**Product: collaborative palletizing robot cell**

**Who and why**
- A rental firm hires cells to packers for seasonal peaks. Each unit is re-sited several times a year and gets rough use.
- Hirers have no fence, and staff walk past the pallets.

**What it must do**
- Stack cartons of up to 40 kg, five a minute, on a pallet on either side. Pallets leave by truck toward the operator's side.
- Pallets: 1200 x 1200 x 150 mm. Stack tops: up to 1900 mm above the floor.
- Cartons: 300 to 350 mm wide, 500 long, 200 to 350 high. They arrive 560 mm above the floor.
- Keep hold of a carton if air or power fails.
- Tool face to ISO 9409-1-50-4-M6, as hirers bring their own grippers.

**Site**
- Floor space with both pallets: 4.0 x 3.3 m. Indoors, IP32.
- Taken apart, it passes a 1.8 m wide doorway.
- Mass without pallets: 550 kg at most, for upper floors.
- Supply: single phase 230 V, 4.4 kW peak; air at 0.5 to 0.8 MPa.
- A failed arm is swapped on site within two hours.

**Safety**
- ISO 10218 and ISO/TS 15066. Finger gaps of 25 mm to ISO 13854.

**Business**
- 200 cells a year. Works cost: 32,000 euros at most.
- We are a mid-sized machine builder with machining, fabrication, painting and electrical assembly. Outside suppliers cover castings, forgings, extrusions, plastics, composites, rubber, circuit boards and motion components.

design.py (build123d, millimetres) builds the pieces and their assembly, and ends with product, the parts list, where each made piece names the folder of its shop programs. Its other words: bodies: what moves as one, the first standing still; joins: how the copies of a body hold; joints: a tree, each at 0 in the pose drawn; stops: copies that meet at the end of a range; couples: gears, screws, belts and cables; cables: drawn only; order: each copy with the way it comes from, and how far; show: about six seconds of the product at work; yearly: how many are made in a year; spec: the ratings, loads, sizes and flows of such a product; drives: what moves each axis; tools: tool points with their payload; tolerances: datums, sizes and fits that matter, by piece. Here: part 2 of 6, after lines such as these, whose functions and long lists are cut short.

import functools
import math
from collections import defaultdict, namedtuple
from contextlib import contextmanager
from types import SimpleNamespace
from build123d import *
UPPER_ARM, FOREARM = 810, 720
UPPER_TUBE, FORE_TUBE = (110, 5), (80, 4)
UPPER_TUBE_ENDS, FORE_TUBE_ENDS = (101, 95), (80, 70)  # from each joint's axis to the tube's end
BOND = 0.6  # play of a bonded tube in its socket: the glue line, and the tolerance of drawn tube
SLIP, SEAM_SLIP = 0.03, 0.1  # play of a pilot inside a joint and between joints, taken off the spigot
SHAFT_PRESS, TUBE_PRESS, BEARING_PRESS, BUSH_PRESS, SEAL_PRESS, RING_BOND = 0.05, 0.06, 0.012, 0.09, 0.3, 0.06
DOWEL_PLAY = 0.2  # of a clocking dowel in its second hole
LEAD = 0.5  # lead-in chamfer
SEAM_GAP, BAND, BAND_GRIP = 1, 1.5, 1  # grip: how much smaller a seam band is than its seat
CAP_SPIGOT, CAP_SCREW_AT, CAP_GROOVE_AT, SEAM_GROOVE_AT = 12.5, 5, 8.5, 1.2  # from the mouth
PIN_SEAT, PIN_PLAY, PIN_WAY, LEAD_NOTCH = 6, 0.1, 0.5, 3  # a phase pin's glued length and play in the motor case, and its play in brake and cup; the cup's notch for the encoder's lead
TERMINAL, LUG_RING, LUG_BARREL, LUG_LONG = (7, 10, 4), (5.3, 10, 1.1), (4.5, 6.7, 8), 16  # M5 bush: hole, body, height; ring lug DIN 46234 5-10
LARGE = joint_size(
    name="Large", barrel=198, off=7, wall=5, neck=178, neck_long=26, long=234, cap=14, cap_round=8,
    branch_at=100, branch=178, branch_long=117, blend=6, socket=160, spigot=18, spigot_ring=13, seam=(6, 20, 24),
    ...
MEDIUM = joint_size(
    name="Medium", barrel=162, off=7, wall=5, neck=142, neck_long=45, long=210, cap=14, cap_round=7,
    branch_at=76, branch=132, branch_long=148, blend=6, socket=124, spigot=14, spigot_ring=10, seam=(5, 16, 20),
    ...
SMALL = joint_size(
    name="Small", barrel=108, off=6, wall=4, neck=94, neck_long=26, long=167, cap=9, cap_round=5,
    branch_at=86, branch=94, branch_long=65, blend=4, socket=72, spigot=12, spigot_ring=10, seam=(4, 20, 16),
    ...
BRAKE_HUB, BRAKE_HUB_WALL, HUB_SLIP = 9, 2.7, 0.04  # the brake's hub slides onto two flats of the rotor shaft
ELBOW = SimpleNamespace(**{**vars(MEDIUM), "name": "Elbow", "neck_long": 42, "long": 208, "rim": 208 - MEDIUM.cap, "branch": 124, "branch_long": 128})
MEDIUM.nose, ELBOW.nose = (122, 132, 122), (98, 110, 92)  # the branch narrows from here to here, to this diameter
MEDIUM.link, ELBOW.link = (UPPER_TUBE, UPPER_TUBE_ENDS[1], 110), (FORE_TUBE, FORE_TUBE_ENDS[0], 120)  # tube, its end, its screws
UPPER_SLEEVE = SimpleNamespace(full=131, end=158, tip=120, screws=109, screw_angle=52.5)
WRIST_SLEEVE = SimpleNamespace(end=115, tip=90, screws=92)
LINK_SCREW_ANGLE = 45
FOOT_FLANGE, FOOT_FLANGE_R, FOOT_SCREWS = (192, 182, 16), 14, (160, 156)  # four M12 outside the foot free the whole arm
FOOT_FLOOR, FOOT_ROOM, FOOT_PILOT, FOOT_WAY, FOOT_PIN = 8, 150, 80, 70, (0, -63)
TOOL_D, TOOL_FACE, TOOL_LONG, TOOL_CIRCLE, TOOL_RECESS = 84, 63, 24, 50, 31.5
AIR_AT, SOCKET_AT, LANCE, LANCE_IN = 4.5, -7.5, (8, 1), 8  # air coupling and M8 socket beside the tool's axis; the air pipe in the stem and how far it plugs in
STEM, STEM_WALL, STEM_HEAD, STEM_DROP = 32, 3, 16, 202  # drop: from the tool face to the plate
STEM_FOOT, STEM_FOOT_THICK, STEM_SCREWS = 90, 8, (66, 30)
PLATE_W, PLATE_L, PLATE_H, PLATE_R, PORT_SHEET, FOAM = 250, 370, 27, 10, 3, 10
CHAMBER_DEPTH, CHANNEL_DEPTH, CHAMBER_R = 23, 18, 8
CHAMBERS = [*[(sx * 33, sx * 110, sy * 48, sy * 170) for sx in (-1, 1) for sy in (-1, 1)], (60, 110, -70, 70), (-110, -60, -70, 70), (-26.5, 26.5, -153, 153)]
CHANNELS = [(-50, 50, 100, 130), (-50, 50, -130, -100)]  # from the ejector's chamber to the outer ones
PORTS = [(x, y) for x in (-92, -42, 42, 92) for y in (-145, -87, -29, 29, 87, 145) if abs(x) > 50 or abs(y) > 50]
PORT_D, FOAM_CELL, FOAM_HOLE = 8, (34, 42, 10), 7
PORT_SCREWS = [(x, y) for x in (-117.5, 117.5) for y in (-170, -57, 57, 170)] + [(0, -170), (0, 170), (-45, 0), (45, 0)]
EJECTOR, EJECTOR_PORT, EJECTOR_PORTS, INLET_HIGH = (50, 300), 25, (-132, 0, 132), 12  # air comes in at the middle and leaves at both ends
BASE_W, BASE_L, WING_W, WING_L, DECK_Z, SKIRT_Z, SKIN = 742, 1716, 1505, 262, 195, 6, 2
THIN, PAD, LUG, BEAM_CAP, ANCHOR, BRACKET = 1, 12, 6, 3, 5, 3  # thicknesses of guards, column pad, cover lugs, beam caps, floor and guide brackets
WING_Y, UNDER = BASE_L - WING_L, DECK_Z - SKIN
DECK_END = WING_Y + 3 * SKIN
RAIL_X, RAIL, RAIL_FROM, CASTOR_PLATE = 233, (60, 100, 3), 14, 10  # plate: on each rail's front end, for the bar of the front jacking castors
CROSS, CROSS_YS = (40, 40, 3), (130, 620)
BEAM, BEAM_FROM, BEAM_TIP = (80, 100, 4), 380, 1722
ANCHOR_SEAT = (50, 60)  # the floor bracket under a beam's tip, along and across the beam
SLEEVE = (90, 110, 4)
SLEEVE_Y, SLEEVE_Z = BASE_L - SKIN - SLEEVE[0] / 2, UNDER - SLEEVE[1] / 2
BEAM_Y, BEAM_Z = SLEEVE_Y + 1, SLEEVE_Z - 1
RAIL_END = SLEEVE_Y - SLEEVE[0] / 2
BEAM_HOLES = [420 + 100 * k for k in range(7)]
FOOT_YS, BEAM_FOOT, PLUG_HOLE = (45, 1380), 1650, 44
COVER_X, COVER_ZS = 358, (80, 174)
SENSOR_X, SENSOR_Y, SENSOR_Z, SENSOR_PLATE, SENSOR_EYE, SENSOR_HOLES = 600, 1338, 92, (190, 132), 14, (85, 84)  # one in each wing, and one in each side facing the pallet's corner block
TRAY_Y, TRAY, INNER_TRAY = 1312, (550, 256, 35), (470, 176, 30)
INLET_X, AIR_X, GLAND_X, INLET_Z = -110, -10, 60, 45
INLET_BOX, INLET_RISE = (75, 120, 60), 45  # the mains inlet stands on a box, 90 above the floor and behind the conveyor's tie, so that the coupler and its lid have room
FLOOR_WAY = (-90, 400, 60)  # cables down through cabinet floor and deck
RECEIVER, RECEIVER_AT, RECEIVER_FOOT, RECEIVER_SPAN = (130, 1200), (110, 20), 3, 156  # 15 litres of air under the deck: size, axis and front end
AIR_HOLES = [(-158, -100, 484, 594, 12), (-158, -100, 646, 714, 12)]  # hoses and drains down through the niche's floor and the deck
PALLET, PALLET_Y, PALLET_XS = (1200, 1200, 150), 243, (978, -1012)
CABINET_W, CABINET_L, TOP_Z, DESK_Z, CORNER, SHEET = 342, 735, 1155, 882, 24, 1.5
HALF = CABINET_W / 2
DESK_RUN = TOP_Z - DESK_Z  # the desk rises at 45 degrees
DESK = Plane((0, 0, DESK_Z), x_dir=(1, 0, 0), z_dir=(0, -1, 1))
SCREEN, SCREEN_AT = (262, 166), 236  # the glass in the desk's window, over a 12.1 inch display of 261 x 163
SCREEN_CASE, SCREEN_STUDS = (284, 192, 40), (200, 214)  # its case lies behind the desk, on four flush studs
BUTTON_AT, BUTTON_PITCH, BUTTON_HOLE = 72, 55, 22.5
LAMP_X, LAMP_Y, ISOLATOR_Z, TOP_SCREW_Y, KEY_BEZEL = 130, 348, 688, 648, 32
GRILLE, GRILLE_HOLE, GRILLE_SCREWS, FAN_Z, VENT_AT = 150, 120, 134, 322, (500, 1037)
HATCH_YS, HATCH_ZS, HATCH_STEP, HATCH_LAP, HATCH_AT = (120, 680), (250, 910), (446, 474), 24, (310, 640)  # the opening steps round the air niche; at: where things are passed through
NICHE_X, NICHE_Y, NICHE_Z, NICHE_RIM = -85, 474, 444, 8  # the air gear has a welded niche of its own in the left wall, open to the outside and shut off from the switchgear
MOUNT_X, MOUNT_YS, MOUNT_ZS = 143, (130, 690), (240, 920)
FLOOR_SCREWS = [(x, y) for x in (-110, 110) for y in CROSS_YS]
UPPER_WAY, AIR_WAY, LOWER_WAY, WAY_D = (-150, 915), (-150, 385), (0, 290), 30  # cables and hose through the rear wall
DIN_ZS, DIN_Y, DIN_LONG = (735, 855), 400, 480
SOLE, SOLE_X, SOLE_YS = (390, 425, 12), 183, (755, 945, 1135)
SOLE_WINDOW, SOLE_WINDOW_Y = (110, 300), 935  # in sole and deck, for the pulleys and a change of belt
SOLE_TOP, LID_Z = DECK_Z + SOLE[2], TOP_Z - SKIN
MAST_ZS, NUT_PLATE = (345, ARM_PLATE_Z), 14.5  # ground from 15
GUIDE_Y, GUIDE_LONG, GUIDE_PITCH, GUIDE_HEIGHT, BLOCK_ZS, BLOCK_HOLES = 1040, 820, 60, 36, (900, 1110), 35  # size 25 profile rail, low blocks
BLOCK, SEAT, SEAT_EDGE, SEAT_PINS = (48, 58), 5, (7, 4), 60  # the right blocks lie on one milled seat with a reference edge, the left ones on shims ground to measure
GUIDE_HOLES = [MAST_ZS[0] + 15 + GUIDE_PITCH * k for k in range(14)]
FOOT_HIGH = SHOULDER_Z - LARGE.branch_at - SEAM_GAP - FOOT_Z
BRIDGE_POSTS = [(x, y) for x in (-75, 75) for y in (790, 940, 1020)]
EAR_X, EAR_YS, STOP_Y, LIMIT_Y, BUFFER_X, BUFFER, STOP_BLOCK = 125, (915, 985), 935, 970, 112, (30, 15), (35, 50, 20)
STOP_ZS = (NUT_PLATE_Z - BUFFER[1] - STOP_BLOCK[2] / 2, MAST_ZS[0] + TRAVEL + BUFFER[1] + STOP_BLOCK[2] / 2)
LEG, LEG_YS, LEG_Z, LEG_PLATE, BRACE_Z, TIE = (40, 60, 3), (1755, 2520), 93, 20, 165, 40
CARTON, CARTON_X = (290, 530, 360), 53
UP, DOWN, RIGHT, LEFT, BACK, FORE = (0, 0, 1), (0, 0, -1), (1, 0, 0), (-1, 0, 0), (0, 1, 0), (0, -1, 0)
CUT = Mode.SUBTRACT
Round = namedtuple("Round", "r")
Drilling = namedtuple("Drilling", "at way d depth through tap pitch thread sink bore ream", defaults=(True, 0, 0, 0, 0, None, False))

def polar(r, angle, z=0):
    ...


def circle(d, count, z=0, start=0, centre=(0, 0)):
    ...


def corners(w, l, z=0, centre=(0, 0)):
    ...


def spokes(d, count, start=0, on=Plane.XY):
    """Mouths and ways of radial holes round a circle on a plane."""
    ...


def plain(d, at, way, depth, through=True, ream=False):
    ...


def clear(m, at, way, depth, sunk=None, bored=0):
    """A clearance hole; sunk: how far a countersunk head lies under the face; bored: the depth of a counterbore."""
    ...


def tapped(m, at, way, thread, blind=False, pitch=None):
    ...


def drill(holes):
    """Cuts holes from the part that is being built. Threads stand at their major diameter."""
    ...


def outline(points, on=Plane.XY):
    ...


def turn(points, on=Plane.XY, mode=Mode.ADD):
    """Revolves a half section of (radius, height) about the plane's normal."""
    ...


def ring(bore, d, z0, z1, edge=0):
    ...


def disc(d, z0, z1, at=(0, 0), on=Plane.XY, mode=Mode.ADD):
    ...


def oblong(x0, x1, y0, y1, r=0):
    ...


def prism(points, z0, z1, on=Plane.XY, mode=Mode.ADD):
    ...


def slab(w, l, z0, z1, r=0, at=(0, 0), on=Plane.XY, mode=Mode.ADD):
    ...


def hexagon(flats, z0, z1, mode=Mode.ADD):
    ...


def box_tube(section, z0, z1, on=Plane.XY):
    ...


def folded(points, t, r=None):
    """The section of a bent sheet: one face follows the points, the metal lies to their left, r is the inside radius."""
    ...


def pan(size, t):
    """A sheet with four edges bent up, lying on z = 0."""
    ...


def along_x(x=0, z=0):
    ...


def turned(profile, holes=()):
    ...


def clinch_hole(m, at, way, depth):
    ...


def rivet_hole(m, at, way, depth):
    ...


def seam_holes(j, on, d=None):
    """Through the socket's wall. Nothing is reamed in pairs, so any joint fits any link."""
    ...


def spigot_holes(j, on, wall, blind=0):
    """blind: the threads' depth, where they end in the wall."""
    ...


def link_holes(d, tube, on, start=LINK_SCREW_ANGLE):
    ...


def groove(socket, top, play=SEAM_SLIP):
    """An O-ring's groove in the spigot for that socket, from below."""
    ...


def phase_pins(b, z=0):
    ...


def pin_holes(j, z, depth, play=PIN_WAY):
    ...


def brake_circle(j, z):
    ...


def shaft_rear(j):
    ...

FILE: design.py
def make_brake(j):
    hub, r, lip, room = j.shaft_end / 2 + 3, j.brake[0] / 2, j.ball[1] / 2 - 2 - SLIP, j.board.circle / 2 - 4.5
    pilot = j.board.head / 2 + 0.5 - SLIP
    holes = [clear(j.brake_screws[0], p, DOWN, j.brake[1]) for p in brake_circle(j, j.brake_end)] + pin_holes(j, j.brake_end, j.brake[1])
    return turned([(hub, j.case_end - 1), (lip, j.case_end - 1, 0.3), (lip, j.case_end), (r, j.case_end, LEAD), (r, j.brake_end, LEAD), (pilot, j.brake_end), (pilot, j.brake_end + 1, 0.3), (hub, j.brake_end + 1),
                   (hub, j.case_end + 5.2), (room, j.case_end + 5.2), (room, j.case_end + 2.8), (hub, j.case_end + 2.8)], holes)


def make_brake_disc(j):
    hub, r, end = j.shaft_end / 2 + BRAKE_HUB_WALL, j.board.circle / 2 - 5, j.case_end + BRAKE_HUB
    with BuildPart() as rotor:
        turn([(0, j.case_end), (hub, j.case_end), (hub, j.case_end + 3), (r, j.case_end + 3), (r, j.case_end + 5), (hub, j.case_end + 5), (hub, end), (0, end)])
        with BuildSketch(Plane.XY.offset(j.case_end)):
            Circle(j.shaft_end / 2)
            Rectangle(j.flats, j.shaft_end, mode=Mode.INTERSECT)
        extrude(amount=BRAKE_HUB, mode=CUT)
    return rotor.part


def cup_profile(j):
    room, bush, r = j.board.head / 2 + 0.5, j.tube[0] / 2 + 2, j.brake[0] / 2
    return [(room, j.brake_end, LEAD), (r, j.brake_end, LEAD), (r, j.cup_end, LEAD), (bush, j.cup_end, LEAD), (bush, j.cup_end - 4), (room, j.cup_end - 4)]


def cup_screw_holes(j):
    return [clear(j.brake_screws[0], p, DOWN, j.cup_high) for p in brake_circle(j, j.cup_end)]


def head_holes(j, z):
    return [clear(2.5, p, DOWN, 4) for p in circle(j.board.head_circle, 2, z)]


def post_circle(b, z):
    return [polar(b.circle / 2, angle, z) for angle in b.post_angles]


def cup_holes(j):
    return cup_screw_holes(j) + [tapped(3, p, DOWN, j.cup_high) for p in post_circle(j.board, j.cup_end)] + head_holes(j, j.cup_end) + pin_holes(j, j.cup_end, j.cup_high)


def cup_notch(j):
    """Open toward the brake, so that the motor encoder's lead is laid in with its plug on: its angle and its floor."""
    return j.board.leads["motor encoder"][1], j.cup_end - 4.5


def make_encoder_cup(j):
    angle, floor = cup_notch(j)
    with BuildPart() as cup:
        turn(cup_profile(j))
        slab(j.brake[0], LEAD_NOTCH, j.brake_end, floor, at=(j.brake[0] / 2, 0), on=Plane.XY.rotated((0, 0, angle)), mode=CUT)
        drill(cup_holes(j))
    return cup.part


def make_support_bush(j):
    return turned(ring(j.tube[0] + 0.04, j.tube[0] + 4 + BUSH_PRESS, j.cup_end - 4, j.cup_end, 0.3))


def motor_head_taps(j):
    return [tapped(2.5, p, DOWN, 4) for p in circle(j.board.head_circle, 2, j.cup_end - 4)]


def make_motor_encoder(j):
    return turned(ring(j.board.ring + 1, j.board.head, j.cup_end - 8, j.cup_end - 4, 0.4), motor_head_taps(j))


def make_motor_encoder_ring(j):
    """Its sleeve stops on the brake's hub, and keeps that against the shaft's shoulder."""
    bore, sleeve, r, foot, top = (j.shaft_end - HUB_SLIP + RING_BOND) / 2, j.shaft_end / 2 + 2, j.board.ring / 2, j.case_end + BRAKE_HUB, shaft_rear(j)
    return turned([(bore, foot, 0.3), (sleeve, foot), (sleeve, top - 3.5), (r, top - 3.5, 0.3), (r, top, 0.3), (bore, top, 0.3)])


def make_joint_encoder(j):
    return turned(ring(j.board.ring + 1, j.board.head, j.cup_end, j.cup_end + 4, 0.4), head_holes(j, j.cup_end + 4))


def make_joint_encoder_ring(j):
    return turned(ring(j.tube[2] + RING_BOND, j.board.ring, j.cup_end + 0.5, j.cup_end + 4.5))


def board_holes(b):
    return [plain(3.2, p, DOWN, b.thick) for p in post_circle(b, b.thick)]


def terminals(b):
    return {name: place for name, place in b.plugs.items() if name.split()[0] in ("plus", "minus")}


def make_drive_board(b):
    with BuildPart() as board:
        disc(b.d, 0, b.thick, (-b.off, 0))
        disc(b.hole, 0, b.thick, mode=CUT)
        prism(oblong(b.flat[0], b.d, -b.d, b.d), 0, b.thick, Plane.XY.rotated((0, 0, b.flat[1])), CUT)  # the air hose passes here
        drill(board_holes(b) + [plain(b.phase[2], p, UP, b.thick) for p in phase_pins(b)] + [plain(TERMINAL[0], (x, y, 0), UP, b.thick) for x, y, _ in terminals(b).values()])
    return board.part


def make_board_bush(b, bore, hole, body, high):
    """Soldered into the board from above."""
    return turned([(bore / 2, -b.thick, 0.3), (hole / 2 - 0.025, -b.thick), (hole / 2 - 0.025, 0), (body / 2, 0), (body / 2, high), (bore / 2, high)])


LUG_HOLE = [plain(LUG_RING[0], (0, 0, LUG_RING[2]), DOWN, LUG_RING[2])]


def make_ring_lug():
    (_, d, thick), (bore, barrel, long) = LUG_RING, LUG_BARREL
    with BuildPart() as lug:
        disc(d, 0, thick)
        slab(LUG_LONG - long + 1, barrel - 1, 0, thick, at=((LUG_LONG - long + 1) / 2, 0))
        turn([(0, 0), (barrel / 2, 0), (barrel / 2, long), (bore / 2, long), (bore / 2, 1), (0, 1)], along_x(LUG_LONG - long, barrel / 2 - 0.2))
        drill(LUG_HOLE)
    return lug.part


# ================================================================ Links
def foot_profile():
    """As turned: the flange is still round."""
    j, top, (w, l, thick), pilot = LARGE, FOOT_HIGH, FOOT_FLANGE, (FOOT_PILOT - SEAM_SLIP) / 2
    r = math.ceil(math.hypot(w / 2 - FOOT_FLANGE_R, l / 2 - FOOT_FLANGE_R)) + FOOT_FLANGE_R
    return [(FOOT_WAY / 2, -3, LEAD), (pilot, -3, LEAD), (pilot, 0), (r, 0), (r, thick), (j.neck / 2, thick, Round(1.2)), (j.neck / 2, top - j.spigot), (j.neck / 2 - BAND, top - j.spigot), (j.neck / 2 - BAND, top, 0.3),
            (j.socket / 2, top, LEAD), (j.socket / 2, top - j.spigot), (FOOT_ROOM / 2, top - j.spigot, LEAD), (FOOT_ROOM / 2, FOOT_FLOOR), (FOOT_WAY / 2, FOOT_FLOOR, 1)]


FOOT_HOLES = [clear(12, p, DOWN, FOOT_FLANGE[2]) for p in corners(*FOOT_SCREWS, FOOT_FLANGE[2])]
FOOT_SEAM = seam_holes(LARGE, Plane.XY.offset(FOOT_HIGH - LARGE.seam_at))
FOOT_PIN_HOLE = [plain(6 + DOWEL_PLAY, (*FOOT_PIN, FOOT_FLOOR), DOWN, FOOT_FLOOR)]


def make_arm_foot():
    with BuildPart() as foot:
        turn(foot_profile())
        slab(*FOOT_FLANGE[:2], -FOOT_HIGH, FOOT_HIGH, FOOT_FLANGE_R, mode=Mode.INTERSECT)
        drill(FOOT_HOLES + FOOT_PIN_HOLE + FOOT_SEAM)
    return foot.part


def upper_sleeve_profile():
    j, s, bore, end = LARGE, UPPER_SLEEVE, (UPPER_TUBE[0] + BOND) / 2, UPPER_TUBE_ENDS[0]
    start, lip, spigot = j.branch_long - j.spigot, UPPER_TUBE[0] / 2 - UPPER_TUBE[1], (j.socket - SEAM_SLIP) / 2
    return [(lip, start, LEAD), (spigot, start, 1), *groove(j.socket, j.branch_long - SEAM_GROOVE_AT), (spigot, j.branch_long + 0.2), (j.branch / 2, j.branch_long + 0.2, LEAD),
            (j.branch / 2, s.full, Round(8)), (s.tip / 2, s.end, Round(3)), (bore, s.end, LEAD), (bore, end), (lip, end)]


UPPER_SLEEVE_SCREWS = link_holes(LARGE.socket, UPPER_TUBE[0], Plane.XY.offset(UPPER_SLEEVE.screws), UPPER_SLEEVE.screw_angle)
UPPER_SLEEVE_TAPS = spigot_holes(LARGE, Plane.XY.offset(LARGE.branch_long - LARGE.seam_at), (LARGE.socket - UPPER_TUBE[0]) / 2, blind=15)


def make_upper_sleeve():
    return turned(upper_sleeve_profile(), UPPER_SLEEVE_SCREWS + UPPER_SLEEVE_TAPS)


def wrist_sleeve_profile():
    j, s, bore, end = SMALL, WRIST_SLEEVE, (FORE_TUBE[0] + BOND) / 2, FORE_TUBE_ENDS[1]
    start, way, spigot = j.branch_long - j.spigot, j.socket / 2 - j.spigot_ring, (j.socket - SEAM_SLIP) / 2
    return [(way, start, 1), (spigot, start, 1), *groove(j.socket, j.branch_long - SEAM_GROOVE_AT), (spigot, j.branch_long + 0.2), (j.branch / 2, j.branch_long + 0.2, LEAD),
            (j.branch / 2, end + 6), (s.tip / 2, end + 10), (s.tip / 2, s.end, 1.5), (bore, s.end, LEAD), (bore, end), (way, end, 1)]


WRIST_SLEEVE_SCREWS = link_holes(WRIST_SLEEVE.tip, FORE_TUBE[0], Plane.XY.offset(WRIST_SLEEVE.screws))
WRIST_SLEEVE_TAPS = spigot_holes(SMALL, Plane.XY.offset(SMALL.branch_long - SMALL.seam_at), SMALL.spigot_ring)


def make_wrist_sleeve():
    return turned(wrist_sleeve_profile(), WRIST_SLEEVE_SCREWS + WRIST_SLEEVE_TAPS)


Link = namedtuple("Link", "d wall start end screws")
UPPER_LINK = Link(*UPPER_TUBE, UPPER_TUBE_ENDS[0], UPPER_ARM - UPPER_TUBE_ENDS[1], ((UPPER_SLEEVE.screws, UPPER_SLEEVE.screw_angle), (UPPER_ARM - MEDIUM.link[2], LINK_SCREW_ANGLE)))
FORE_LINK = Link(*FORE_TUBE, FORE_TUBE_ENDS[0], FOREARM - FORE_TUBE_ENDS[1], ((ELBOW.link[2], LINK_SCREW_ANGLE), (FOREARM - WRIST_SLEEVE.screws, LINK_SCREW_ANGLE)))


def link_taps(link):
    return [tapped(4, p, w, link.wall) for z, start in link.screws for p, w in spokes(link.d, 4, start, Plane.XY.offset(z))]


def make_link_tube(link):
    return turned(ring(link.d - 2 * link.wall, link.d, link.start, link.end), link_taps(link))


# ================================================================ Tool flange and gripper
TOOL_Z = -SEAM_GAP - TOOL_LONG


TOOL_FLOOR, TOOL_ROOF = -SEAM_GAP - SMALL.spigot, TOOL_Z + 6


def tool_flange_profile():
    j, floor = SMALL, TOOL_FLOOR
    return [(TOOL_RECESS / 2, TOOL_Z, LEAD), (TOOL_FACE / 2, TOOL_Z, LEAD), (TOOL_FACE / 2, TOOL_Z + 3), (TOOL_D / 2 - 4, TOOL_Z + 3), (TOOL_D / 2, floor - 1), (TOOL_D / 2, -SEAM_GAP, LEAD), (j.socket / 2, -SEAM_GAP, LEAD),
            (j.socket / 2, floor), (0, floor), (0, TOOL_ROOF), (TOOL_RECESS / 2, TOOL_ROOF)]


TOOL_HOLES = ([tapped(6, p, UP, TOOL_LONG - SMALL.spigot) for p in circle(TOOL_CIRCLE, 4, TOOL_Z, 45)] + [plain(6, (TOOL_CIRCLE / 2, 0, TOOL_Z), UP, TOOL_LONG - SMALL.spigot, ream=True)]
              + [tapped(m, (x, 0, TOOL_ROOF), UP, TOOL_FLOOR - TOOL_ROOF, pitch=1) for m, x in ((12, AIR_AT), (8, SOCKET_AT))])
TOOL_SEAM = seam_holes(SMALL, Plane.XY.offset(-SEAM_GAP - SMALL.seam_at), TOOL_D)
COUPLING_HIGH, SOCKET_HIGH = 10, 4  # over the tool flange's floor


def make_tool_flange():
    return turned(tool_flange_profile(), TOOL_HOLES + TOOL_SEAM)


def make_air_coupling():
    """The arm's hose is pushed into its top; the gripper's pipe slides into its seal from below."""
    bore, low = LANCE[0] / 2 + 0.05, TOOL_ROOF - TOOL_FLOOR
    return turned([(bore, low, LEAD), (6, low, LEAD), (6, 0), (7, 0), (7, COUPLING_HIGH, 1), (3, COUPLING_HIGH), (3, low + LANCE_IN + 0.5), (bore, low + LANCE_IN + 0.5)])


def make_tool_socket():
    low = TOOL_ROOF - TOOL_FLOOR
    return turned([(0, low + 4), (2.8, low + 4), (2.8, low), (4, low, LEAD), (4, 0), (4.5, 0), (4.5, SOCKET_HIGH, LEAD), (0, SOCKET_HIGH)])


LANCE_ENDS = (INLET_HIGH - STEM_DROP - LANCE_IN, TOOL_ROOF - TOOL_Z + LANCE_IN)


def make_air_pipe():
    return turned(ring(LANCE[0] - 2 * LANCE[1], LANCE[0], *LANCE_ENDS))


def stem_head_profile():
    way, pilot, socket = STEM / 2 - STEM_WALL, (TOOL_RECESS - SEAM_SLIP) / 2, STEM / 2 + 0.1
    return [(socket, -STEM_HEAD, 1), (TOOL_FACE / 2, -STEM_HEAD, 1.5), (TOOL_FACE / 2, 0, LEAD), (pilot, 0), (pilot, 4, LEAD), (way, 4, LEAD), (way, -6), (socket, -6)]


STEM_HEAD_HOLES = [clear(6, p, UP, STEM_HEAD, bored=7) for p in circle(TOOL_CIRCLE, 4, -STEM_HEAD, 45)]
STEM_PIN_HOLE = [plain(6, (TOOL_CIRCLE / 2, 0, -STEM_HEAD), UP, STEM_HEAD, ream=True)]
STEM_ENDS = (3 - STEM_DROP, -6)


def make_stem_head():
    return turned(stem_head_profile(), STEM_HEAD_HOLES + STEM_PIN_HOLE)


def make_stem():
    return turned(ring(STEM - 2 * STEM_WALL, STEM, *STEM_ENDS))


def stem_foot_profile():
    way, socket = STEM / 2 - STEM_WALL, STEM / 2 + 0.1
    return [(way, 0, LEAD), (STEM_FOOT / 2, 0, LEAD), (STEM_FOOT / 2, STEM_FOOT_THICK, 1), (socket, STEM_FOOT_THICK, LEAD), (socket, 3), (way, 3)]


STEM_FOOT_HOLES = [clear(6, p, DOWN, STEM_FOOT_THICK, sunk=0.1) for p in corners(*STEM_SCREWS, STEM_FOOT_THICK)]


def make_stem_foot():
    return turned(stem_foot_profile(), STEM_FOOT_HOLES)


ROOF_Z = CHAMBER_DEPTH - PLATE_H
VACUUM_PLATE_TOP = [tapped(6, p, DOWN, 14, blind=True) for p in corners(*STEM_SCREWS)]
EJECTOR_HOLES = [Drilling((0, y, ROOF_Z), UP, EJECTOR_PORT, -ROOF_Z, sink=EJECTOR_PORT + 2 * LEAD, ream=True) for y in EJECTOR_PORTS]
VACUUM_PLATE_UNDER = [tapped(3, (*p, -PLATE_H), UP, 8, blind=True) for p in PORT_SCREWS]


def make_vacuum_plate():
    with BuildPart() as plate:
        slab(PLATE_W, PLATE_L, -PLATE_H, 0, PLATE_R)
        for pockets, depth in ((CHAMBERS, CHAMBER_DEPTH), (CHANNELS, CHANNEL_DEPTH)):
            for pocket in pockets:
                prism(oblong(*pocket, CHAMBER_R), -PLATE_H, depth - PLATE_H, mode=CUT)
        drill(VACUUM_PLATE_TOP + EJECTOR_HOLES + VACUUM_PLATE_UNDER)
    return plate.part


PORT_PLATE_HOLES = [clear(3, (*p, 0), UP, PORT_SHEET, sunk=0.1) for p in PORT_SCREWS]
PORT_TAPS = [tapped(PORT_D, (*p, 0), UP, PORT_SHEET, pitch=1) for p in PORTS]


def make_port_plate():
    with BuildPart() as plate:
        slab(PLATE_W, PLATE_L, 0, PORT_SHEET, PLATE_R)
        drill(PORT_PLATE_HOLES + PORT_TAPS)
    return plate.part


FOAM_CELLS = [(x - FOAM_CELL[0] / 2, x + FOAM_CELL[0] / 2, y - FOAM_CELL[1] / 2, y + FOAM_CELL[1] / 2, FOAM_CELL[2]) for x, y in PORTS]


def make_foam_pad():
    with BuildPart() as pad:
        with BuildSketch():
            RectangleRounded(PLATE_W, PLATE_L, PLATE_R)
            add([outline(oblong(*cell)) for cell in FOAM_CELLS], mode=CUT)
            with Locations(*PORT_SCREWS):  # the port plate comes off for cleaning with the foam on it
                Circle(FOAM_HOLE / 2, mode=CUT)
        extrude(amount=FOAM)
    return pad.part


def make_check_valve():
    with BuildPart() as valve:
        hexagon(10, 0, 8)
        disc(PORT_D, -PORT_SHEET, 0)
        disc(3, -PORT_SHEET, 8, mode=CUT)
    return valve.part


EJECTOR_GROOVE, EJECTOR_PLAY = -0.8, 0.4  # its three spigots float on their O-rings


def make_ejector():  # shut in between the chamber's roof and the port plate; it draws through its sides
    r = (EJECTOR_PORT - EJECTOR_PLAY) / 2
    with BuildPart() as ejector:
        slab(*EJECTOR, 0.2 - PLATE_H, ROOF_Z, CHAMBER_R)
        for y in EJECTOR_PORTS:
            top = 0 if y else INLET_HIGH
            turn([(0, ROOF_Z), (r, ROOF_Z), *groove(EJECTOR_PORT, EJECTOR_GROOVE, EJECTOR_PLAY), (r, top, 0.3), (0, top)], Plane((0, y, 0)))
        disc(LANCE[0] + 0.1, INLET_HIGH - LANCE_IN, INLET_HIGH, (AIR_AT, 0), mode=CUT)
    return ejector.part


# ================================================================ Base
def along_y(y=0, x=0, z=0):
    """A plane across the depth of the cell, its own x to the right and y up; its normal points forward."""
    return Plane((x, y, z), x_dir=RIGHT, z_dir=FORE)


FEET = [(sx * RAIL_X, y) for y in FOOT_YS for sx in (-1, 1)]  # set and locked from above: the front ones under plugs, the rear ones under the tray
SOLE_SCREWS = [(sx * SOLE_X, y) for sx in (-1, 1) for y in SOLE_YS]
TRAY_SCREWS = [(x, TRAY_Y) for x in (-180, 180)]
DECK_NUTS, DECK_EARTH = [clinch_hole(4, (*p, DECK_Z), DOWN, SKIN) for p in TRAY_SCREWS], plain(5, (40, 450, UNDER), UP, SKIN)


SENSOR_SCREWS = corners(SENSOR_PLATE[0] - 20, SENSOR_PLATE[1] - 18)
WING_SENSORS = [along_y(WING_Y, sx * SENSOR_X, SENSOR_Z) for sx in (-1, 1)]
SIDE_SENSORS = [Plane((sx * BASE_W / 2, SENSOR_Y, SENSOR_Z), x_dir=(0, sx, 0), z_dir=(sx, 0, 0)) for sx in (-1, 1)]


def sensor_nuts(faces):
    return [clinch_hole(4, tuple(on.from_local_coords(p)), tuple(-on.z_dir), SKIN) for on in faces for p in SENSOR_SCREWS]


def sensor_windows(faces):
    for on in faces:
        slab(130, 108, -SKIN, 0, 8, (0, 8), on, CUT)


DECK_NUTS += sensor_nuts(SIDE_SENSORS)


def make_deck():
    with BuildPart() as deck:
        prism(folded([(BASE_W / 2, SKIRT_Z), (BASE_W / 2, DECK_Z), (-BASE_W / 2, DECK_Z), (-BASE_W / 2, SKIRT_Z)], SKIN), -DECK_END, -SKIN, along_y())
        sensor_windows(SIDE_SENSORS)
        slab(*SOLE_WINDOW, UNDER, DECK_Z, 20, (0, SOLE_WINDOW_Y), mode=CUT)
        for opening in AIR_HOLES:
            prism(oblong(*opening), UNDER, DECK_Z, mode=CUT)
        drill([plain(PLUG_HOLE + 2, (*p, DECK_Z), DOWN, SKIN) for p in FEET] + [plain(FLOOR_WAY[2], (*FLOOR_WAY[:2], DECK_Z), DOWN, SKIN), DECK_EARTH] + DECK_NUTS
              + [plain(8, (*p, DECK_Z), DOWN, SKIN) for p in FLOOR_SCREWS] + [plain(13, (*p, DECK_Z), DOWN, SKIN) for p in SOLE_SCREWS])
    return deck.part


BEAM_BOLTS = [x for x in BEAM_HOLES if x < WING_W / 2]
TIE_BOLTS = (-150, 150)
INLET_SCREWS = corners(INLET_BOX[0] + 14, 56)
WING_NUTS = sensor_nuts(WING_SENSORS) + [clinch_hole(4, (INLET_X + x, BASE_L, INLET_Z + z), FORE, SKIN) for x, z, _ in INLET_SCREWS]


def make_wing():
    end = WING_W / 2 - SKIN
    with BuildPart() as wing:
        prism(folded([(BASE_L, SKIRT_Z), (BASE_L, DECK_Z), (WING_Y, DECK_Z), (WING_Y, SKIRT_Z)], SKIN), -end, end, Plane.YZ)
        prism(oblong(-BASE_W / 2, BASE_W / 2, WING_Y, DECK_END), 0, DECK_Z, mode=CUT)
        sensor_windows(WING_SENSORS)
        drill([clear(10, (sx * x, BASE_L, BEAM_Z), FORE, SKIN) for sx in (-1, 1) for x in BEAM_BOLTS] + [plain(10, (x, BASE_L, BRACE_Z), FORE, SKIN) for x in TIE_BOLTS]
              + [plain(d, (x, BASE_L, INLET_Z), FORE, SKIN) for x, d in ((INLET_X, 32), (AIR_X, 22.5), (GLAND_X, 22.5))] + WING_NUTS)
    return wing.part


def make_wing_end():
    with BuildPart() as end:
        prism([(WING_Y, SKIRT_Z), (BASE_L, SKIRT_Z), (BASE_L, SLEEVE_Z - SLEEVE[1] / 2 + 2), (BEAM_Y - BEAM[0] / 2 - 3, SLEEVE_Z - SLEEVE[1] / 2 + 2, Round(4)),
               (BEAM_Y - BEAM[0] / 2 - 3, DECK_Z), (WING_Y, DECK_Z, Round(2 * SKIN))], 0, SKIN, Plane.YZ)
    return end.part


FRONT_COVER_HOLES = [clear(5, (sx * COVER_X, 0, z), BACK, SKIN) for sx in (-1, 1) for z in COVER_ZS]


def make_front_cover():
    with BuildPart() as cover:
        prism([(-BASE_W / 2, SKIRT_Z), (BASE_W / 2, SKIRT_Z), (BASE_W / 2, DECK_Z, Round(2 * SKIN)), (-BASE_W / 2, DECK_Z, Round(2 * SKIN))], -SKIN, 0, along_y())
        drill(FRONT_COVER_HOLES)
    return cover.part


LUG_TAPS = [tapped(5, (0, SKIN, z), BACK, LUG) for z in COVER_ZS]


def make_cover_lug():
    with BuildPart() as lug:
        slab(2 * (BASE_W / 2 - SKIN - COVER_X), COVER_ZS[1] - COVER_ZS[0] + 22, -SKIN - LUG, -SKIN, 0, (0, sum(COVER_ZS) / 2), along_y())
        drill(LUG_TAPS)
    return lug.part


RAIL_Z = UNDER - RAIL[1] / 2
RAIL_HOLES = [h for y in FOOT_YS for h in (plain(PLUG_HOLE, (0, y, UNDER), DOWN, RAIL[2]), plain(18, (0, y, UNDER - RAIL[1]), UP, RAIL[2]))]


def make_base_rail():
    with BuildPart() as rail:
        box_tube(RAIL, -RAIL_END, -RAIL_FROM, along_y(z=RAIL_Z))
        drill(RAIL_HOLES)
    return rail.part


CASTOR_TAPS = [tapped(10, (0, 0, z), BACK, CASTOR_PLATE) for z in (-32, 32)]


def make_castor_plate():
    with BuildPart() as plate:
        slab(RAIL[0] - 2, RAIL[1] - 2, -CASTOR_PLATE, 0, 5, on=along_y())
        drill(CASTOR_TAPS)
    return plate.part


SPAN = RAIL_X - RAIL[0] / 2
RECEIVER_XS = [RECEIVER_AT[0] + sx * RECEIVER_SPAN / 2 for sx in (-1, 1)]
CROSS_NUTS = [rivet_hole(6, (x, 0, CROSS[1] / 2), DOWN, CROSS[2]) for x, y in FLOOR_SCREWS if y == CROSS_YS[0]] + [rivet_hole(6, (x, 0, -CROSS[1] / 2), UP, CROSS[2]) for x in RECEIVER_XS]


def make_cross_tube():
    with BuildPart() as tube:
        box_tube(CROSS, -SPAN, SPAN, Plane.YZ)
        drill(CROSS_NUTS)
    return tube.part


RECEIVER_TOP = UNDER - CROSS[1] - RECEIVER_FOOT
RECEIVER_Z, RECEIVER_END = RECEIVER_TOP + 1 - RECEIVER[0] / 2, RECEIVER_AT[1] + RECEIVER[1]
RECEIVER_HOLES = [clear(6, (x, y, RECEIVER_TOP), UP, RECEIVER_FOOT) for x in RECEIVER_XS for y in CROSS_YS]
RECEIVER_SIDE, RECEIVER_LOW = RECEIVER_AT[0] - RECEIVER[0] / 2 - 15, RECEIVER_Z - RECEIVER[0] / 2
RECEIVER_PORTS = {"Air dump valve": (RECEIVER_SIDE, 500, RECEIVER_LOW + 10), "Air booster": (RECEIVER_SIDE, 660, RECEIVER_Z + 10), "Air unit": (RECEIVER_SIDE, 698, RECEIVER_Z + 10)}  # the first drains its lowest point
G_HALF, G_HALF_PITCH = 20.955, 1.814  # pipe thread G1/2

def make_receiver():
    r = RECEIVER[0] / 2
    with BuildPart() as receiver:
        turn([(0, -RECEIVER_END), (r, -RECEIVER_END, Round(40)), (r, -RECEIVER_AT[1], Round(40)), (0, -RECEIVER_AT[1])], along_y(0, RECEIVER_AT[0], RECEIVER_Z))
        for x, *at in RECEIVER_PORTS.values():
            disc(18, x, RECEIVER_AT[0], at, Plane.YZ)
        for y in CROSS_YS:
            slab(RECEIVER_SPAN + 20, 30, RECEIVER_TOP, RECEIVER_TOP + RECEIVER_FOOT, 3, (RECEIVER_AT[0], y))
        drill(RECEIVER_HOLES)
    return receiver.part


PAD_TAPS = [tapped(10, (*p, UNDER), DOWN, PAD) for p in SOLE_SCREWS]


def make_column_pad():
    with BuildPart() as pad:
        slab(2 * SPAN, 430, UNDER - PAD, UNDER, 4, (0, SOLE_YS[1]))
        slab(310, 350, UNDER - PAD, UNDER, 30, (0, SOLE_YS[1]), mode=CUT)
        drill(PAD_TAPS)
    return pad.part


SLEEVE_NUTS = [rivet_hole(8, (x, SLEEVE[0] / 2, BRACE_Z - SLEEVE_Z), FORE, SLEEVE[2]) for x in TIE_BOLTS]
SLEEVE_HOLES = [clear(10, (sx * x, SLEEVE[0] / 2, BEAM_Z - SLEEVE_Z), FORE, SLEEVE[2]) for sx in (-1, 1) for x in BEAM_BOLTS] + SLEEVE_NUTS


def make_beam_sleeve():
    with BuildPart() as sleeve:
        box_tube(SLEEVE, SKIN - WING_W / 2, WING_W / 2 - SKIN, Plane.YZ)
        drill(SLEEVE_HOLES)
    return sleeve.part


def beam_holes(hand):
    half = BEAM[0] / 2
    return ([clear(10, (hand * x, half, 0), FORE, BEAM[2]) for x in BEAM_HOLES] + [plain(16, (hand * x, -half, 0), BACK, BEAM[2]) for x in BEAM_HOLES]
            + [plain(PLUG_HOLE, (hand * BEAM_FOOT, 0, BEAM[1] / 2), DOWN, BEAM[2]), plain(18, (hand * BEAM_FOOT, 0, -BEAM[1] / 2), UP, BEAM[2])])


def make_side_beam(hand):
    with BuildPart() as beam:
        box_tube(BEAM, *sorted((hand * BEAM_FROM, hand * BEAM_TIP)), Plane.YZ)
        drill(beam_holes(hand))
    return beam.part


Strip = namedtuple("Strip", "wide thick start end m holes")
BEAM_STRIP, MAST_STRIP = Strip(25, 10, BEAM_FROM + 4, BEAM_HOLES[-1] + 20, 10, BEAM_HOLES), Strip(20, 8, MAST_ZS[0] + 4, MAST_ZS[1] - 4, 6, GUIDE_HOLES)


def strip_taps(s):
    return [tapped(s.m, (x, 0, 0), DOWN, s.thick) for x in s.holes]


def make_nut_strip(s):
    """A flat bar that gives the screws their thread behind a tube's wall."""
    with BuildPart() as strip:
        prism(oblong(s.start, s.end, -s.wide / 2, s.wide / 2), -s.thick, 0)
        drill(strip_taps(s))
    return strip.part


def make_beam_cap():
    with BuildPart() as cap:
        slab(BEAM[0] - 3, BEAM[1] - 3, 0, BEAM_CAP, 6.5)
    return cap.part


def make_floor_bracket():
    top = BEAM_Z - BEAM[1] / 2 - ANCHOR
    with BuildPart() as bracket:
        prism(folded([(-ANCHOR_SEAT[0], top), (-ANCHOR, top), (-ANCHOR, 0), (62, 0)], ANCHOR), -ANCHOR_SEAT[1] / 2, ANCHOR_SEAT[1] / 2, along_y())
        drill([plain(14, (40, 0, ANCHOR), DOWN, ANCHOR)])  # M12 floor anchor
    return bracket.part


def make_bracket_cheek():
    """Closes a side of the floor bracket under the beam's tip; its corner is cut back from the bend."""
    top = BEAM_Z - BEAM[1] / 2 - ANCHOR
    with BuildPart() as cheek:
        prism([(-ANCHOR_SEAT[0], 2 * ANCHOR), (-ANCHOR, 2 * ANCHOR), (-ANCHOR, top - ANCHOR), (-2 * ANCHOR, top), (-ANCHOR_SEAT[0], top)], -BEAM_CAP / 2, BEAM_CAP / 2)
    return cheek.part


SENSOR_PLATE_HOLES = [clear(4, (x, y, SKIN), DOWN, SKIN) for x, y, _ in SENSOR_SCREWS]
SENSOR_FIXINGS = corners(*SENSOR_HOLES, centre=(0, SENSOR_EYE - 4))


def make_sensor_plate():
    with BuildPart() as plate:
        slab(*SENSOR_PLATE, 0, SKIN, 3)
        drill(SENSOR_PLATE_HOLES + [plain(33, (0, SENSOR_EYE, SKIN), DOWN, SKIN)] + [clear(4, (x, y, SKIN), DOWN, SKIN) for x, y, _ in SENSOR_FIXINGS])
    return plate.part


SENSOR_TAPS = [tapped(4, p, DOWN, 8, blind=True) for p in SENSOR_FIXINGS]


def make_pallet_sensor():
    with BuildPart() as sensor:
        slab(SENSOR_HOLES[0] + 12, SENSOR_HOLES[1] + 12, -12, 0, 5, (0, SENSOR_EYE - 4))
        disc(30, -50, SKIN + 1, (0, SENSOR_EYE))
        drill(SENSOR_TAPS)
    return sensor.part


def tray_holes():
    return [clear(4, (x, 0, SKIN), DOWN, SKIN) for x, _ in TRAY_SCREWS]


def make_tray(size):
    with BuildPart() as tray:
        pan(size, SKIN)
        drill(tray_holes())
    return tray.part


def make_levelling_foot():
    with BuildPart() as foot:
        turn([(0, 0), (35, 0, 1), (35, 16, 3), (14, 22), (8, 22), (8, 150, 1), (0, 150)])
        hexagon(8, 142, 150, CUT)
    return foot.part


def make_hole_plug(wall):
    r = PLUG_HOLE / 2
    return turned([(0, 2), (22, 2), (25, 4), (31, 4, 1.5), (31, 0), (r - 0.1, 0), (r - 0.1, -wall), (r + 0.4, -wall), (r - 0.6, -wall - 4), (r - 1.6, -wall - 4), (r - 1.6, 0), (0, 0)])


INLET_HOLES = [clear(4, (x, y, 5), DOWN, 5) for x, y, _ in INLET_SCREWS]


def make_mains_inlet():
    w, h, deep = INLET_BOX
    face = Plane((0, INLET_RISE, deep))
    with BuildPart() as inlet:
        slab(w + 28, 70, 0, 5, 6)
        slab(w, h, 0, deep, 6, (0, h / 2 - 35))
        disc(30, -6, 0)
        turn(ring(49.7, 57.3, 0, 46), face)  # IEC 60309-2, 32 A, 2P + E at 6 h
        slab(6, 4, 0, 40, at=(0, -29.5), on=face)  # the key points down, so the coupler's lid opens upward
        for p, d, end in zip(circle(25, 3, start=-90), (8, 6, 6), (45, 43, 43)):
            disc(d, 0, end, p, face)
        drill(INLET_HOLES)
    return inlet.part


def make_panel_part(profile, back, key=None):
    """A part with an M22 barrel for a 22.5 hole: its head as turned, and how far it reaches behind the panel's face."""
    with BuildPart() as part:
        turn([*profile, (11, 0), (11, -back, 0.6), (0, -back)])
        if key:
            slab(KEY_BEZEL, KEY_BEZEL, 0, 4, 2)
            slab(*key, 2)
    return part.part


def make_gland():
    with BuildPart() as gland:
        turn([(6, 22), (11, 22, 3), (13, 5), (15, 5), (15, 0), (11, 0), (11, -12, 0.6), (6, -12)])
    return gland.part


def make_grommet(d, wall):
    r = d / 2
    return turned([(r - 4, 2, 1), (r + 4, 2, 0.8), (r + 4, 0), (r, 0), (r, -wall), (r + 0.8, -wall), (r - 1, -wall - 2), (r - 4, -wall - 2, 1)])


def make_pallet():
    w, l, h = PALLET
    with BuildPart() as pallet:
        slab(w, l, 0, h)
        for sx in (-1, 1):
            slab(315, l, 0, h - 42, at=(sx * 242.5, 0), mode=CUT)
            slab(260, 70, -w / 2, w / 2, at=(sx * 300, 73), on=Plane.YZ, mode=CUT)
    return pallet.part


def make_carton():
    with BuildPart() as carton:
        slab(*CARTON[:2], 0, CARTON[2], 2)
    return carton.part


# ================================================================ Cabinet
WALL_FROM = CORNER + SHEET / math.sqrt(2) + 0.05
EAVES = SHEET * math.sqrt(2)  # the desk's thickness, measured upright


def hatch_outline(out, r):
    (y0, y1), (z0, z1), (y, z) = HATCH_YS, HATCH_ZS, HATCH_STEP
    return [(a, b, r and Round(r)) for a, b in ((y0 - out, z0 - out), (y + out, z0 - out), (y + out, z - out), (y1 + out, z - out), (y1 + out, z1 + out), (y0 - out, z1 + out))]


HATCH_SCREWS = [p[:2] for p in hatch_outline(HATCH_LAP / 2, 0)] + [(HATCH_YS[0] - HATCH_LAP / 2, sum(HATCH_ZS) / 2), (sum(HATCH_YS) / 2, HATCH_ZS[1] + HATCH_LAP / 2)]


def wall_outline():
    top = TOP_Z - SHEET
    return [(WALL_FROM, DECK_Z), (CABINET_L, DECK_Z), (CABINET_L, top), (top - DESK_Z + EAVES, top, Round(2)), (WALL_FROM, DESK_Z - EAVES + WALL_FROM)]


def vent_cutout(on):
    slab(GRILLE_HOLE, GRILLE_HOLE, -SHEET, 0, 6, on=on, mode=CUT)
    drill([clear(4, tuple(on.from_local_coords(p)), tuple(-on.z_dir), SHEET) for p in corners(GRILLE_SCREWS, GRILLE_SCREWS)])


VENT_FACE, FAN_FACE = Plane((HALF, *VENT_AT), x_dir=BACK, z_dir=RIGHT), along_y(z=FAN_Z)


def make_right_wall():
    with BuildPart() as wall:
        prism(wall_outline(), HALF - SHEET, HALF, Plane.YZ)
        vent_cutout(VENT_FACE)
    return wall.part


HATCH_NUTS = [clinch_hole(5, (-HALF, *p), RIGHT, SHEET) for p in HATCH_SCREWS]


def make_left_wall():
    with BuildPart() as wall:
        prism(wall_outline(), -HALF, SHEET - HALF, Plane.YZ)
        for opening in (hatch_outline(0, 15), oblong(NICHE_Y + NICHE_RIM, CABINET_L - 2 * NICHE_RIM, DECK_Z + 2 * NICHE_RIM, NICHE_Z - NICHE_RIM, 10)):
            prism(opening, -HALF, SHEET - HALF, Plane.YZ, CUT)
        drill(HATCH_NUTS)
    return wall.part


HATCH_HOLES = [plain(6.5, (-HALF - SHEET, *p), RIGHT, SHEET) for p in HATCH_SCREWS]
PANEL_EARTH = plain(5, (-HALF - SHEET, HATCH_STEP[0] - 60, HATCH_ZS[0] + 50), RIGHT, SHEET)


def make_service_panel():
    with BuildPart() as panel:
        prism(hatch_outline(HATCH_LAP, 8), -HALF - SHEET, -HALF, Plane.YZ)
        drill(HATCH_HOLES + [PANEL_EARTH])
    return panel.part


def make_cabinet_front():
    low = DESK_Z - EAVES
    with BuildPart() as front:
        prism(folded([(-HALF, CORNER), (CORNER - HALF, 0), (HALF - CORNER, 0), (HALF, CORNER)], SHEET, 2), DECK_Z, low + CORNER)
        slab(2 * (HALF - CORNER) + 4, 12, low, low + CORNER, mode=CUT)
        for sx in (-1, 1):  # the corner strips rise with the desk
            strip = Plane((sx * (HALF - CORNER), 0, low), x_dir=(sx, 1, 0), z_dir=(1, -sx, 0))
            prism([(0, 0), (3, 0), (CORNER * math.sqrt(2) + 1, CORNER - 0.5), (CORNER * math.sqrt(2) + 1, CORNER + 1), (0, CORNER + 1)], -4, 4, strip, CUT)
        vent_cutout(FAN_FACE)
        drill([plain(BUTTON_HOLE, (0, 0, ISOLATOR_Z), BACK, SHEET)])
    return front.part


BUTTON_XS = [BUTTON_PITCH * k for k in range(-2, 3)]
DESK_STUDS = [plain(5, tuple(DESK.from_local_coords(p)), tuple(-DESK.z_dir), SHEET) for p in corners(*SCREEN_STUDS, centre=(0, SCREEN_AT))]
DESK_NUTS = [clinch_hole(5, (sx * LAMP_X, TOP_SCREW_Y, TOP_Z), DOWN, SHEET) for sx in (-1, 1)]


def make_desk():
    rise = CORNER * math.sqrt(2)
    with BuildPart() as desk:
        prism(folded([(CABINET_L, TOP_Z), (DESK_RUN, TOP_Z), (0, DESK_Z)], SHEET, 2), -HALF, HALF, Plane.YZ)
        for sx in (-1, 1):
            prism([(sx * (HALF - CORNER), 0), (sx * HALF, rise), (sx * HALF, 0)], -SHEET - 1, 1, DESK, CUT)
        slab(SCREEN[0] + 1, SCREEN[1] + 1, -SHEET, 0, 2, (0, SCREEN_AT), DESK, CUT)
        drill([plain(BUTTON_HOLE, tuple(DESK.from_local_coords((x, BUTTON_AT))), tuple(-DESK.z_dir), SHEET) for x in BUTTON_XS]
              + [plain(BUTTON_HOLE, (sx * LAMP_X, LAMP_Y, TOP_Z), DOWN, SHEET) for sx in (-1, 1)] + DESK_NUTS + DESK_STUDS)
    return desk.part


def make_cabinet_back():
    with BuildPart() as back:
        prism(oblong(SHEET - HALF, HALF - SHEET, DECK_Z, TOP_Z - SHEET), 0, SHEET, along_y(CABINET_L))
        drill([plain(WAY_D, (x, CABINET_L, z), FORE, SHEET) for x, z in (UPPER_WAY, AIR_WAY, LOWER_WAY)])
    return back.part


FLOOR_HOLES = [clear(6, (*p, DECK_Z + SKIN), DOWN, SKIN) for p in FLOOR_SCREWS]


def make_cabinet_floor():
    x, cut = HALF - SHEET, CORNER - SHEET * (2 - math.sqrt(2)) + 0.3
    with BuildPart() as floor:
        prism([(-x, SHEET, cut), (x, SHEET, cut), (x, CABINET_L - SHEET), (-x, CABINET_L - SHEET)], DECK_Z, DECK_Z + SKIN)
        for opening in AIR_HOLES:
            prism(oblong(*opening), DECK_Z, DECK_Z + SKIN, mode=CUT)
        drill(FLOOR_HOLES + [plain(d, (*p[:2], DECK_Z), UP, SKIN) for d, p in ((FLOOR_WAY[2], FLOOR_WAY), (30, DECK_EARTH.at))])
    return floor.part


# Switchgear on the mounting plate: (width, height, depth), place (y, z), what it is, grams, finish
Unit = namedtuple("Unit", "size at label grams finish")
SCREWED_UNITS = {
    "Arm supply": Unit((278, 178, 64), (300, 360), "power supply 230 V to 48 V 3000 W with fan", 4000, "aluminium"),
    "Robot controller": Unit((200, 150, 60), (260, 570), "robot controller 24 V 40 W with CAN and safety I/O", 1800, "dark grey paint"),
    "Lift drive": Unit((55, 160, 130), (430, 570), "AC servo drive 230 V 750 W with safe torque off, two safe brake outputs and an input for a second encoder", 1500, "black plastic"),
    "Conveyor drive": Unit((55, 130, 100), (520, 570), "frequency inverter 230 V 200 W", 700, "dark grey plastic"),
    "Brake chopper": Unit((60, 160, 45), (620, 570), "brake chopper 54 V with resistor 200 W and discharge input", 650, "aluminium")}
RAIL_UNITS = {
    "Breaker": Unit((36, 85, 70), (200, DIN_ZS[0]), "circuit breaker 2 pole 230 V C25", 230, "white plastic"),
    "Mains filter": Unit((50, 90, 75), (280, DIN_ZS[0]), "mains filter 230 V 25 A", 480, "zinc steel"),
    "First contactor": Unit((45, 78, 85), (370, DIN_ZS[0]), "safety contactor 230 V 25 A, coil 24 V", 390, "dark grey plastic"),
    "Second contactor": Unit((45, 78, 85), (450, DIN_ZS[0]), "safety contactor 230 V 25 A, coil 24 V", 390, "dark grey plastic"),
    "Drive breaker": Unit((36, 85, 70), (505, DIN_ZS[0]), "circuit breaker 2 pole 230 V C10", 230, "white plastic"),
    "Terminal block": Unit((90, 60, 45), (570, DIN_ZS[0]), "terminal block with earth terminals and 24 V fuses", 220, "grey plastic"),
    "Control supply": Unit((60, 100, 110), (210, DIN_ZS[1]), "power supply 230 V to 24 V 240 W", 900, "aluminium"),
    "Control breaker": Unit((36, 85, 70), (260, DIN_ZS[1]), "circuit breaker 2 pole 230 V C6", 230, "white plastic"),
    "Release supply": Unit((32, 100, 110), (296, DIN_ZS[1]), "battery buffer 24 V 3 A with a brake release output 48 V, limited to 2 A, behind a blocking diode", 750, "aluminium"),
    "Programmable controller": Unit((130, 90, 70), (395, DIN_ZS[1]), "programmable logic controller 24 V 10 W", 450, "dark grey plastic"),
    "Safety relay": Unit((45, 99, 110), (510, DIN_ZS[1]), "two channel safety relay 24 V with monitored reset, instant contacts and contacts delayed 0.5 s", 350, "yellow plastic"),
    "Rail contactor": Unit((45, 85, 95), (560, DIN_ZS[1]), "DC contactor 60 V 80 A with mirror contact, coil 24 V", 520, "dark grey plastic"),
    "Arm breaker": Unit((18, 85, 70), (595, DIN_ZS[1]), "DC circuit breaker 60 V C50", 120, "white plastic"),
    "Wrist breaker": Unit((18, 85, 70), (615, DIN_ZS[1]), "DC circuit breaker 60 V C20", 120, "white plastic")}
# In the niche: a row of modules that seal face to face, in the order that the air takes, with booster and dump valve under it
AIR_ROW = AIR_WAY[1]
AIR_UNITS = {
    "Air shut-off valve": Unit((44, 70, 60), (532, AIR_ROW), "lockable 3/2 shut-off and exhaust valve G1/2", 330, "#c0281e plastic"),
    "Air filter": Unit((50, 70, 70), (579, AIR_ROW), "air filter G1/2, 5 micron, with water bowl and automatic drain", 400, "#3a5f9e plastic"),
    "Air pressure switch": Unit((34, 70, 70), (621, AIR_ROW), "branch module G1/2 with pressure switch 24 V, set to 0.48 MPa", 210, "#3a5f9e plastic"),
    "Air check valve": Unit((26, 70, 60), (651, AIR_ROW), "non-return valve module G1/2", 140, "#3a5f9e plastic"),
    "Air unit": Unit((50, 70, 82), (689, AIR_ROW), "valve module G1/2: regulator 0.5 MPa for the supply, relieving regulator 0.47 MPa for the reserve, bistable 3/2 solenoid valve 24 V", 760, "#3a5f9e plastic"),
    "Air booster": Unit((60, 70, 60), (639, 266), "pressure booster 2:1 with non-return valves, set to 0.95 MPa", 840, "aluminium"),
    "Air dump valve": Unit((36, 50, 60), (500, 290), "lockable dump and drain valve G1/4 with silencer", 160, "#c0281e plastic")}
AIR_KNOBS, AIR_PORT_X, BOWL = ("Air shut-off valve", "Air booster", "Air dump valve"), NICHE_X - 44, (44, 80)
MOUNT = Plane((MOUNT_X, 0, 0), x_dir=FORE, z_dir=LEFT)
DIN_SCREWS = (10 - DIN_LONG / 2, -80, 80, DIN_LONG / 2 - 10)


def unit_holes(u):
    w, h, _ = u.size
    places = corners(w - 20, h + 14, 2) if w > 100 else [(0, sy * (h / 2 + 7), 2) for sy in (-1, 1)]
    return [clear(4, p, DOWN, 2) for p in places]


def make_screwed_unit(name):
    u = SCREWED_UNITS[name]
    w, h, deep = u.size
    with BuildPart() as unit:
        slab(w, h + 28, 0, 2, 3)
        slab(w, h, 2, deep, 3)
        for k in range(4):
            slab(w - 16, 4, deep - 1.5, deep, at=(0, h / 2 - 12 - 8 * k), mode=CUT)
        drill(unit_holes(u))
    return unit.part


def make_air_module(name):
    u = AIR_UNITS[name]
    w, h, deep = u.size
    with BuildPart() as module:
        slab(w - 2, h + 28, 0, 2, 3)
        slab(w, h, 2, deep, 3)
        if name in AIR_KNOBS:
            turn([(0, deep), (14, deep), (14, deep + 18, 2), (0, deep + 18)])
        if name == "Air filter":
            turn([(0, 0), (BOWL[0] / 2, 0), (BOWL[0] / 2, BOWL[1], Round(12)), (0, BOWL[1])], along_y(-h / 2, 0, NICHE_X - AIR_PORT_X))
        drill(air_holes(name))
    return module.part


def air_holes(name):
    """The filter hangs by its upper ear, as its bowl covers the lower one."""
    return unit_holes(AIR_UNITS[name])[name == "Air filter":]


NICHE_NUTS = [clinch_hole(4, (NICHE_X, u.at[0] - h.at[0], u.at[1] + h.at[1]), RIGHT, SHEET) for name, u in AIR_UNITS.items() for h in air_holes(name)]
NICHE_WAY = plain(16, (NICHE_X, 700, 300), RIGHT, SHEET)  # for the leads of valve and pressure switch


def make_air_niche():
    wall, back, low, rear, short = SHEET - HALF, NICHE_X + SHEET, DECK_Z + SKIN, CABINET_L - SHEET, 2 * SHEET + 0.5
    with BuildPart() as niche:
        prism(folded([(wall, NICHE_Y), (back, NICHE_Y), (back, rear)], SHEET), low, NICHE_Z - short)
        prism(folded([(back, low), (back, NICHE_Z), (wall, NICHE_Z)], SHEET), -rear, -NICHE_Y - short, along_y())
        drill(NICHE_NUTS + [NICHE_WAY])
    return niche.part


def make_rail_unit(name):
    w, h, deep = RAIL_UNITS[name].size
    with BuildPart() as unit:
        prism([(-h / 2, 4.5), (-16, 4.5), (-16, 6.5), (-17.6, 6.5), (-17.6, 7.5), (17.6, 7.5), (17.6, 6.5), (16, 6.5), (16, 4.5), (h / 2, 4.5), (h / 2, deep - 16), (h / 2 - 16, deep - 16), (h / 2 - 16, deep, 1.5),
               (16 - h / 2, deep, 1.5), (16 - h / 2, deep - 16), (-h / 2, deep - 16)], -w / 2, w / 2, Plane.YZ)  # hooks for a 35 mm rail, EN 60715
    return unit.part


DIN_HOLES = [clear(4, (x, 0, 1), DOWN, 1) for x in DIN_SCREWS]


def make_din_rail():
    with BuildPart() as rail:
        prism([(-17.5, 6.5), (-13.5, 6.5), (-13.5, 0), (13.5, 0), (13.5, 6.5), (17.5, 6.5), (17.5, 7.5), (12.5, 7.5), (12.5, 1), (-12.5, 1), (-12.5, 7.5), (-17.5, 7.5)], -DIN_LONG / 2, DIN_LONG / 2, Plane.YZ)
        drill(DIN_HOLES)
    return rail.part


MOUNT_EARTH = plain(5, (MOUNT_X + SKIN, 660, 800), LEFT, SKIN)
MOUNT_NUTS = ([clinch_hole(4, (MOUNT_X, u.at[0] - h.at[0], u.at[1] + h.at[1]), RIGHT, SKIN) for u in SCREWED_UNITS.values() for h in unit_holes(u)]
              + [clinch_hole(4, (MOUNT_X, DIN_Y + y, z), RIGHT, SKIN) for z in DIN_ZS for y in DIN_SCREWS])


def make_mounting_plate():
    (y0, y1), wall = MOUNT_YS, HALF - SHEET - SKIN
    with BuildPart() as plate:
        prism(folded([(wall, y1 + 22), (wall, y1), (MOUNT_X, y1), (MOUNT_X, y0), (wall, y0), (wall, y0 - 22)], SKIN), *MOUNT_ZS)
        drill(MOUNT_NUTS + [MOUNT_EARTH])
    return plate.part


SCREEN_EAR = 3


def make_touchscreen():
    w, h, deep = SCREEN_CASE
    with BuildPart() as screen:
        slab(*SCREEN, -SHEET, 0, 2)
        slab(w, SCREEN_STUDS[1] + 16, -SHEET - SCREEN_EAR, -SHEET, 4)
        slab(w, h, -SHEET - deep, -SHEET, 4)
        drill([clear(5, p, DOWN, SCREEN_EAR) for p in corners(*SCREEN_STUDS, -SHEET)])
    return screen.part


GRILLE_TAPS = [tapped(4, p, UP, 9.2, blind=True) for p in corners(GRILLE_SCREWS, GRILLE_SCREWS)]


def make_grille():
    with BuildPart() as grille:
        slab(GRILLE, GRILLE + 6, 0, 12, 4)
        slab(GRILLE_HOLE - 2, GRILLE_HOLE - 2, 0, 8, 4, mode=CUT)
        with BuildSketch(Plane.XY.offset(12)), GridLocations(0, 10, 1, 14):
            Rectangle(GRILLE_HOLE + 4, 4)
        extrude(amount=-4.5, mode=CUT)
        drill(GRILLE_TAPS)
    return grille.part


FAN_HOLES = [clear(4, p, UP, 2.5) for p in corners(GRILLE_SCREWS, GRILLE_SCREWS, -SHEET - 2.5)]


def make_fan():
    with BuildPart() as fan:
        slab(GRILLE - 4, GRILLE - 4, -SHEET - 2.5, -SHEET, 4)
        slab(120, 120, -40, -SHEET - 2.5, 8)
        disc(114, -40, 0, mode=CUT)
        disc(46, -40, -8)
        for across in ((116, 5), (5, 116)):
            slab(*across, -40, -37)
        for k in range(7):
            blade = Plane(polar(0, 0, -22), x_dir=polar(1, 360 * k / 7), z_dir=UP)
            prism([(-12, -10), (-10, -10), (12, 10), (10, 10)], 18, 53, Plane(blade.origin, x_dir=blade.y_dir, z_dir=blade.x_dir))
        drill(FAN_HOLES)
    return fan.part


def make_isolator():
    with BuildPart() as isolator:
        slab(64, 64, 0, 8, 4)
        turn([(0, 16), (24, 16, 2), (24, 8), (11, 8), (11, -60, 0.6), (0, -60)])
        slab(16, 56, 16, 38, 6)
    return isolator.part


PUSH_BUTTON, STOP_BUTTON = [(0, 8), (11, 8, 1), (11, 7), (14.5, 7, 1), (14.5, 0)], [(0, 28), (17, 28, Round(5)), (17, 17), (11, 15), (11, 7), (14.5, 7, 1), (14.5, 0)]
LAMP, AIR_INLET = [(0, 54), (21, 54, Round(14)), (21, 16), (23, 16), (23, 0)], [(0, 4), (G_HALF / 2, 4), (G_HALF / 2, 18), (14, 18, 1), (14, 0)]


# ================================================================ Column
SOLE_HOLES = [clear(10, (*p, SOLE_TOP), DOWN, SOLE[2]) for p in SOLE_SCREWS]
SOLE_POSTS = [clear(8, (*p, DECK_Z), UP, SOLE[2], sunk=0.5) for p in BRIDGE_POSTS]


def make_sole_plate():
    with BuildPart() as sole:
        prism([(-SOLE[0] / 2, CABINET_L), (SOLE[0] / 2, CABINET_L), (SOLE[0] / 2, CABINET_L + SOLE[1], Round(20)), (-SOLE[0] / 2, CABINET_L + SOLE[1], Round(20))], DECK_Z, SOLE_TOP)
        slab(*SOLE_WINDOW, DECK_Z, SOLE_TOP, 20, (0, SOLE_WINDOW_Y), mode=CUT)
        drill(SOLE_HOLES + SOLE_POSTS)
    return sole.part


BLOCK_SCREWS = [(GUIDE_Y + y, z0 + z) for z0 in BLOCK_ZS for y, z, _ in corners(BLOCK_HOLES, BLOCK_HOLES)]
SEAT_PIN_PLACES = [(GUIDE_Y, sum(BLOCK_ZS) / 2 + side * SEAT_PINS) for side in (-1, 1)]
STOP_SCREWS = [(STOP_Y + y, z) for z in STOP_ZS for y in (-17, 17)]
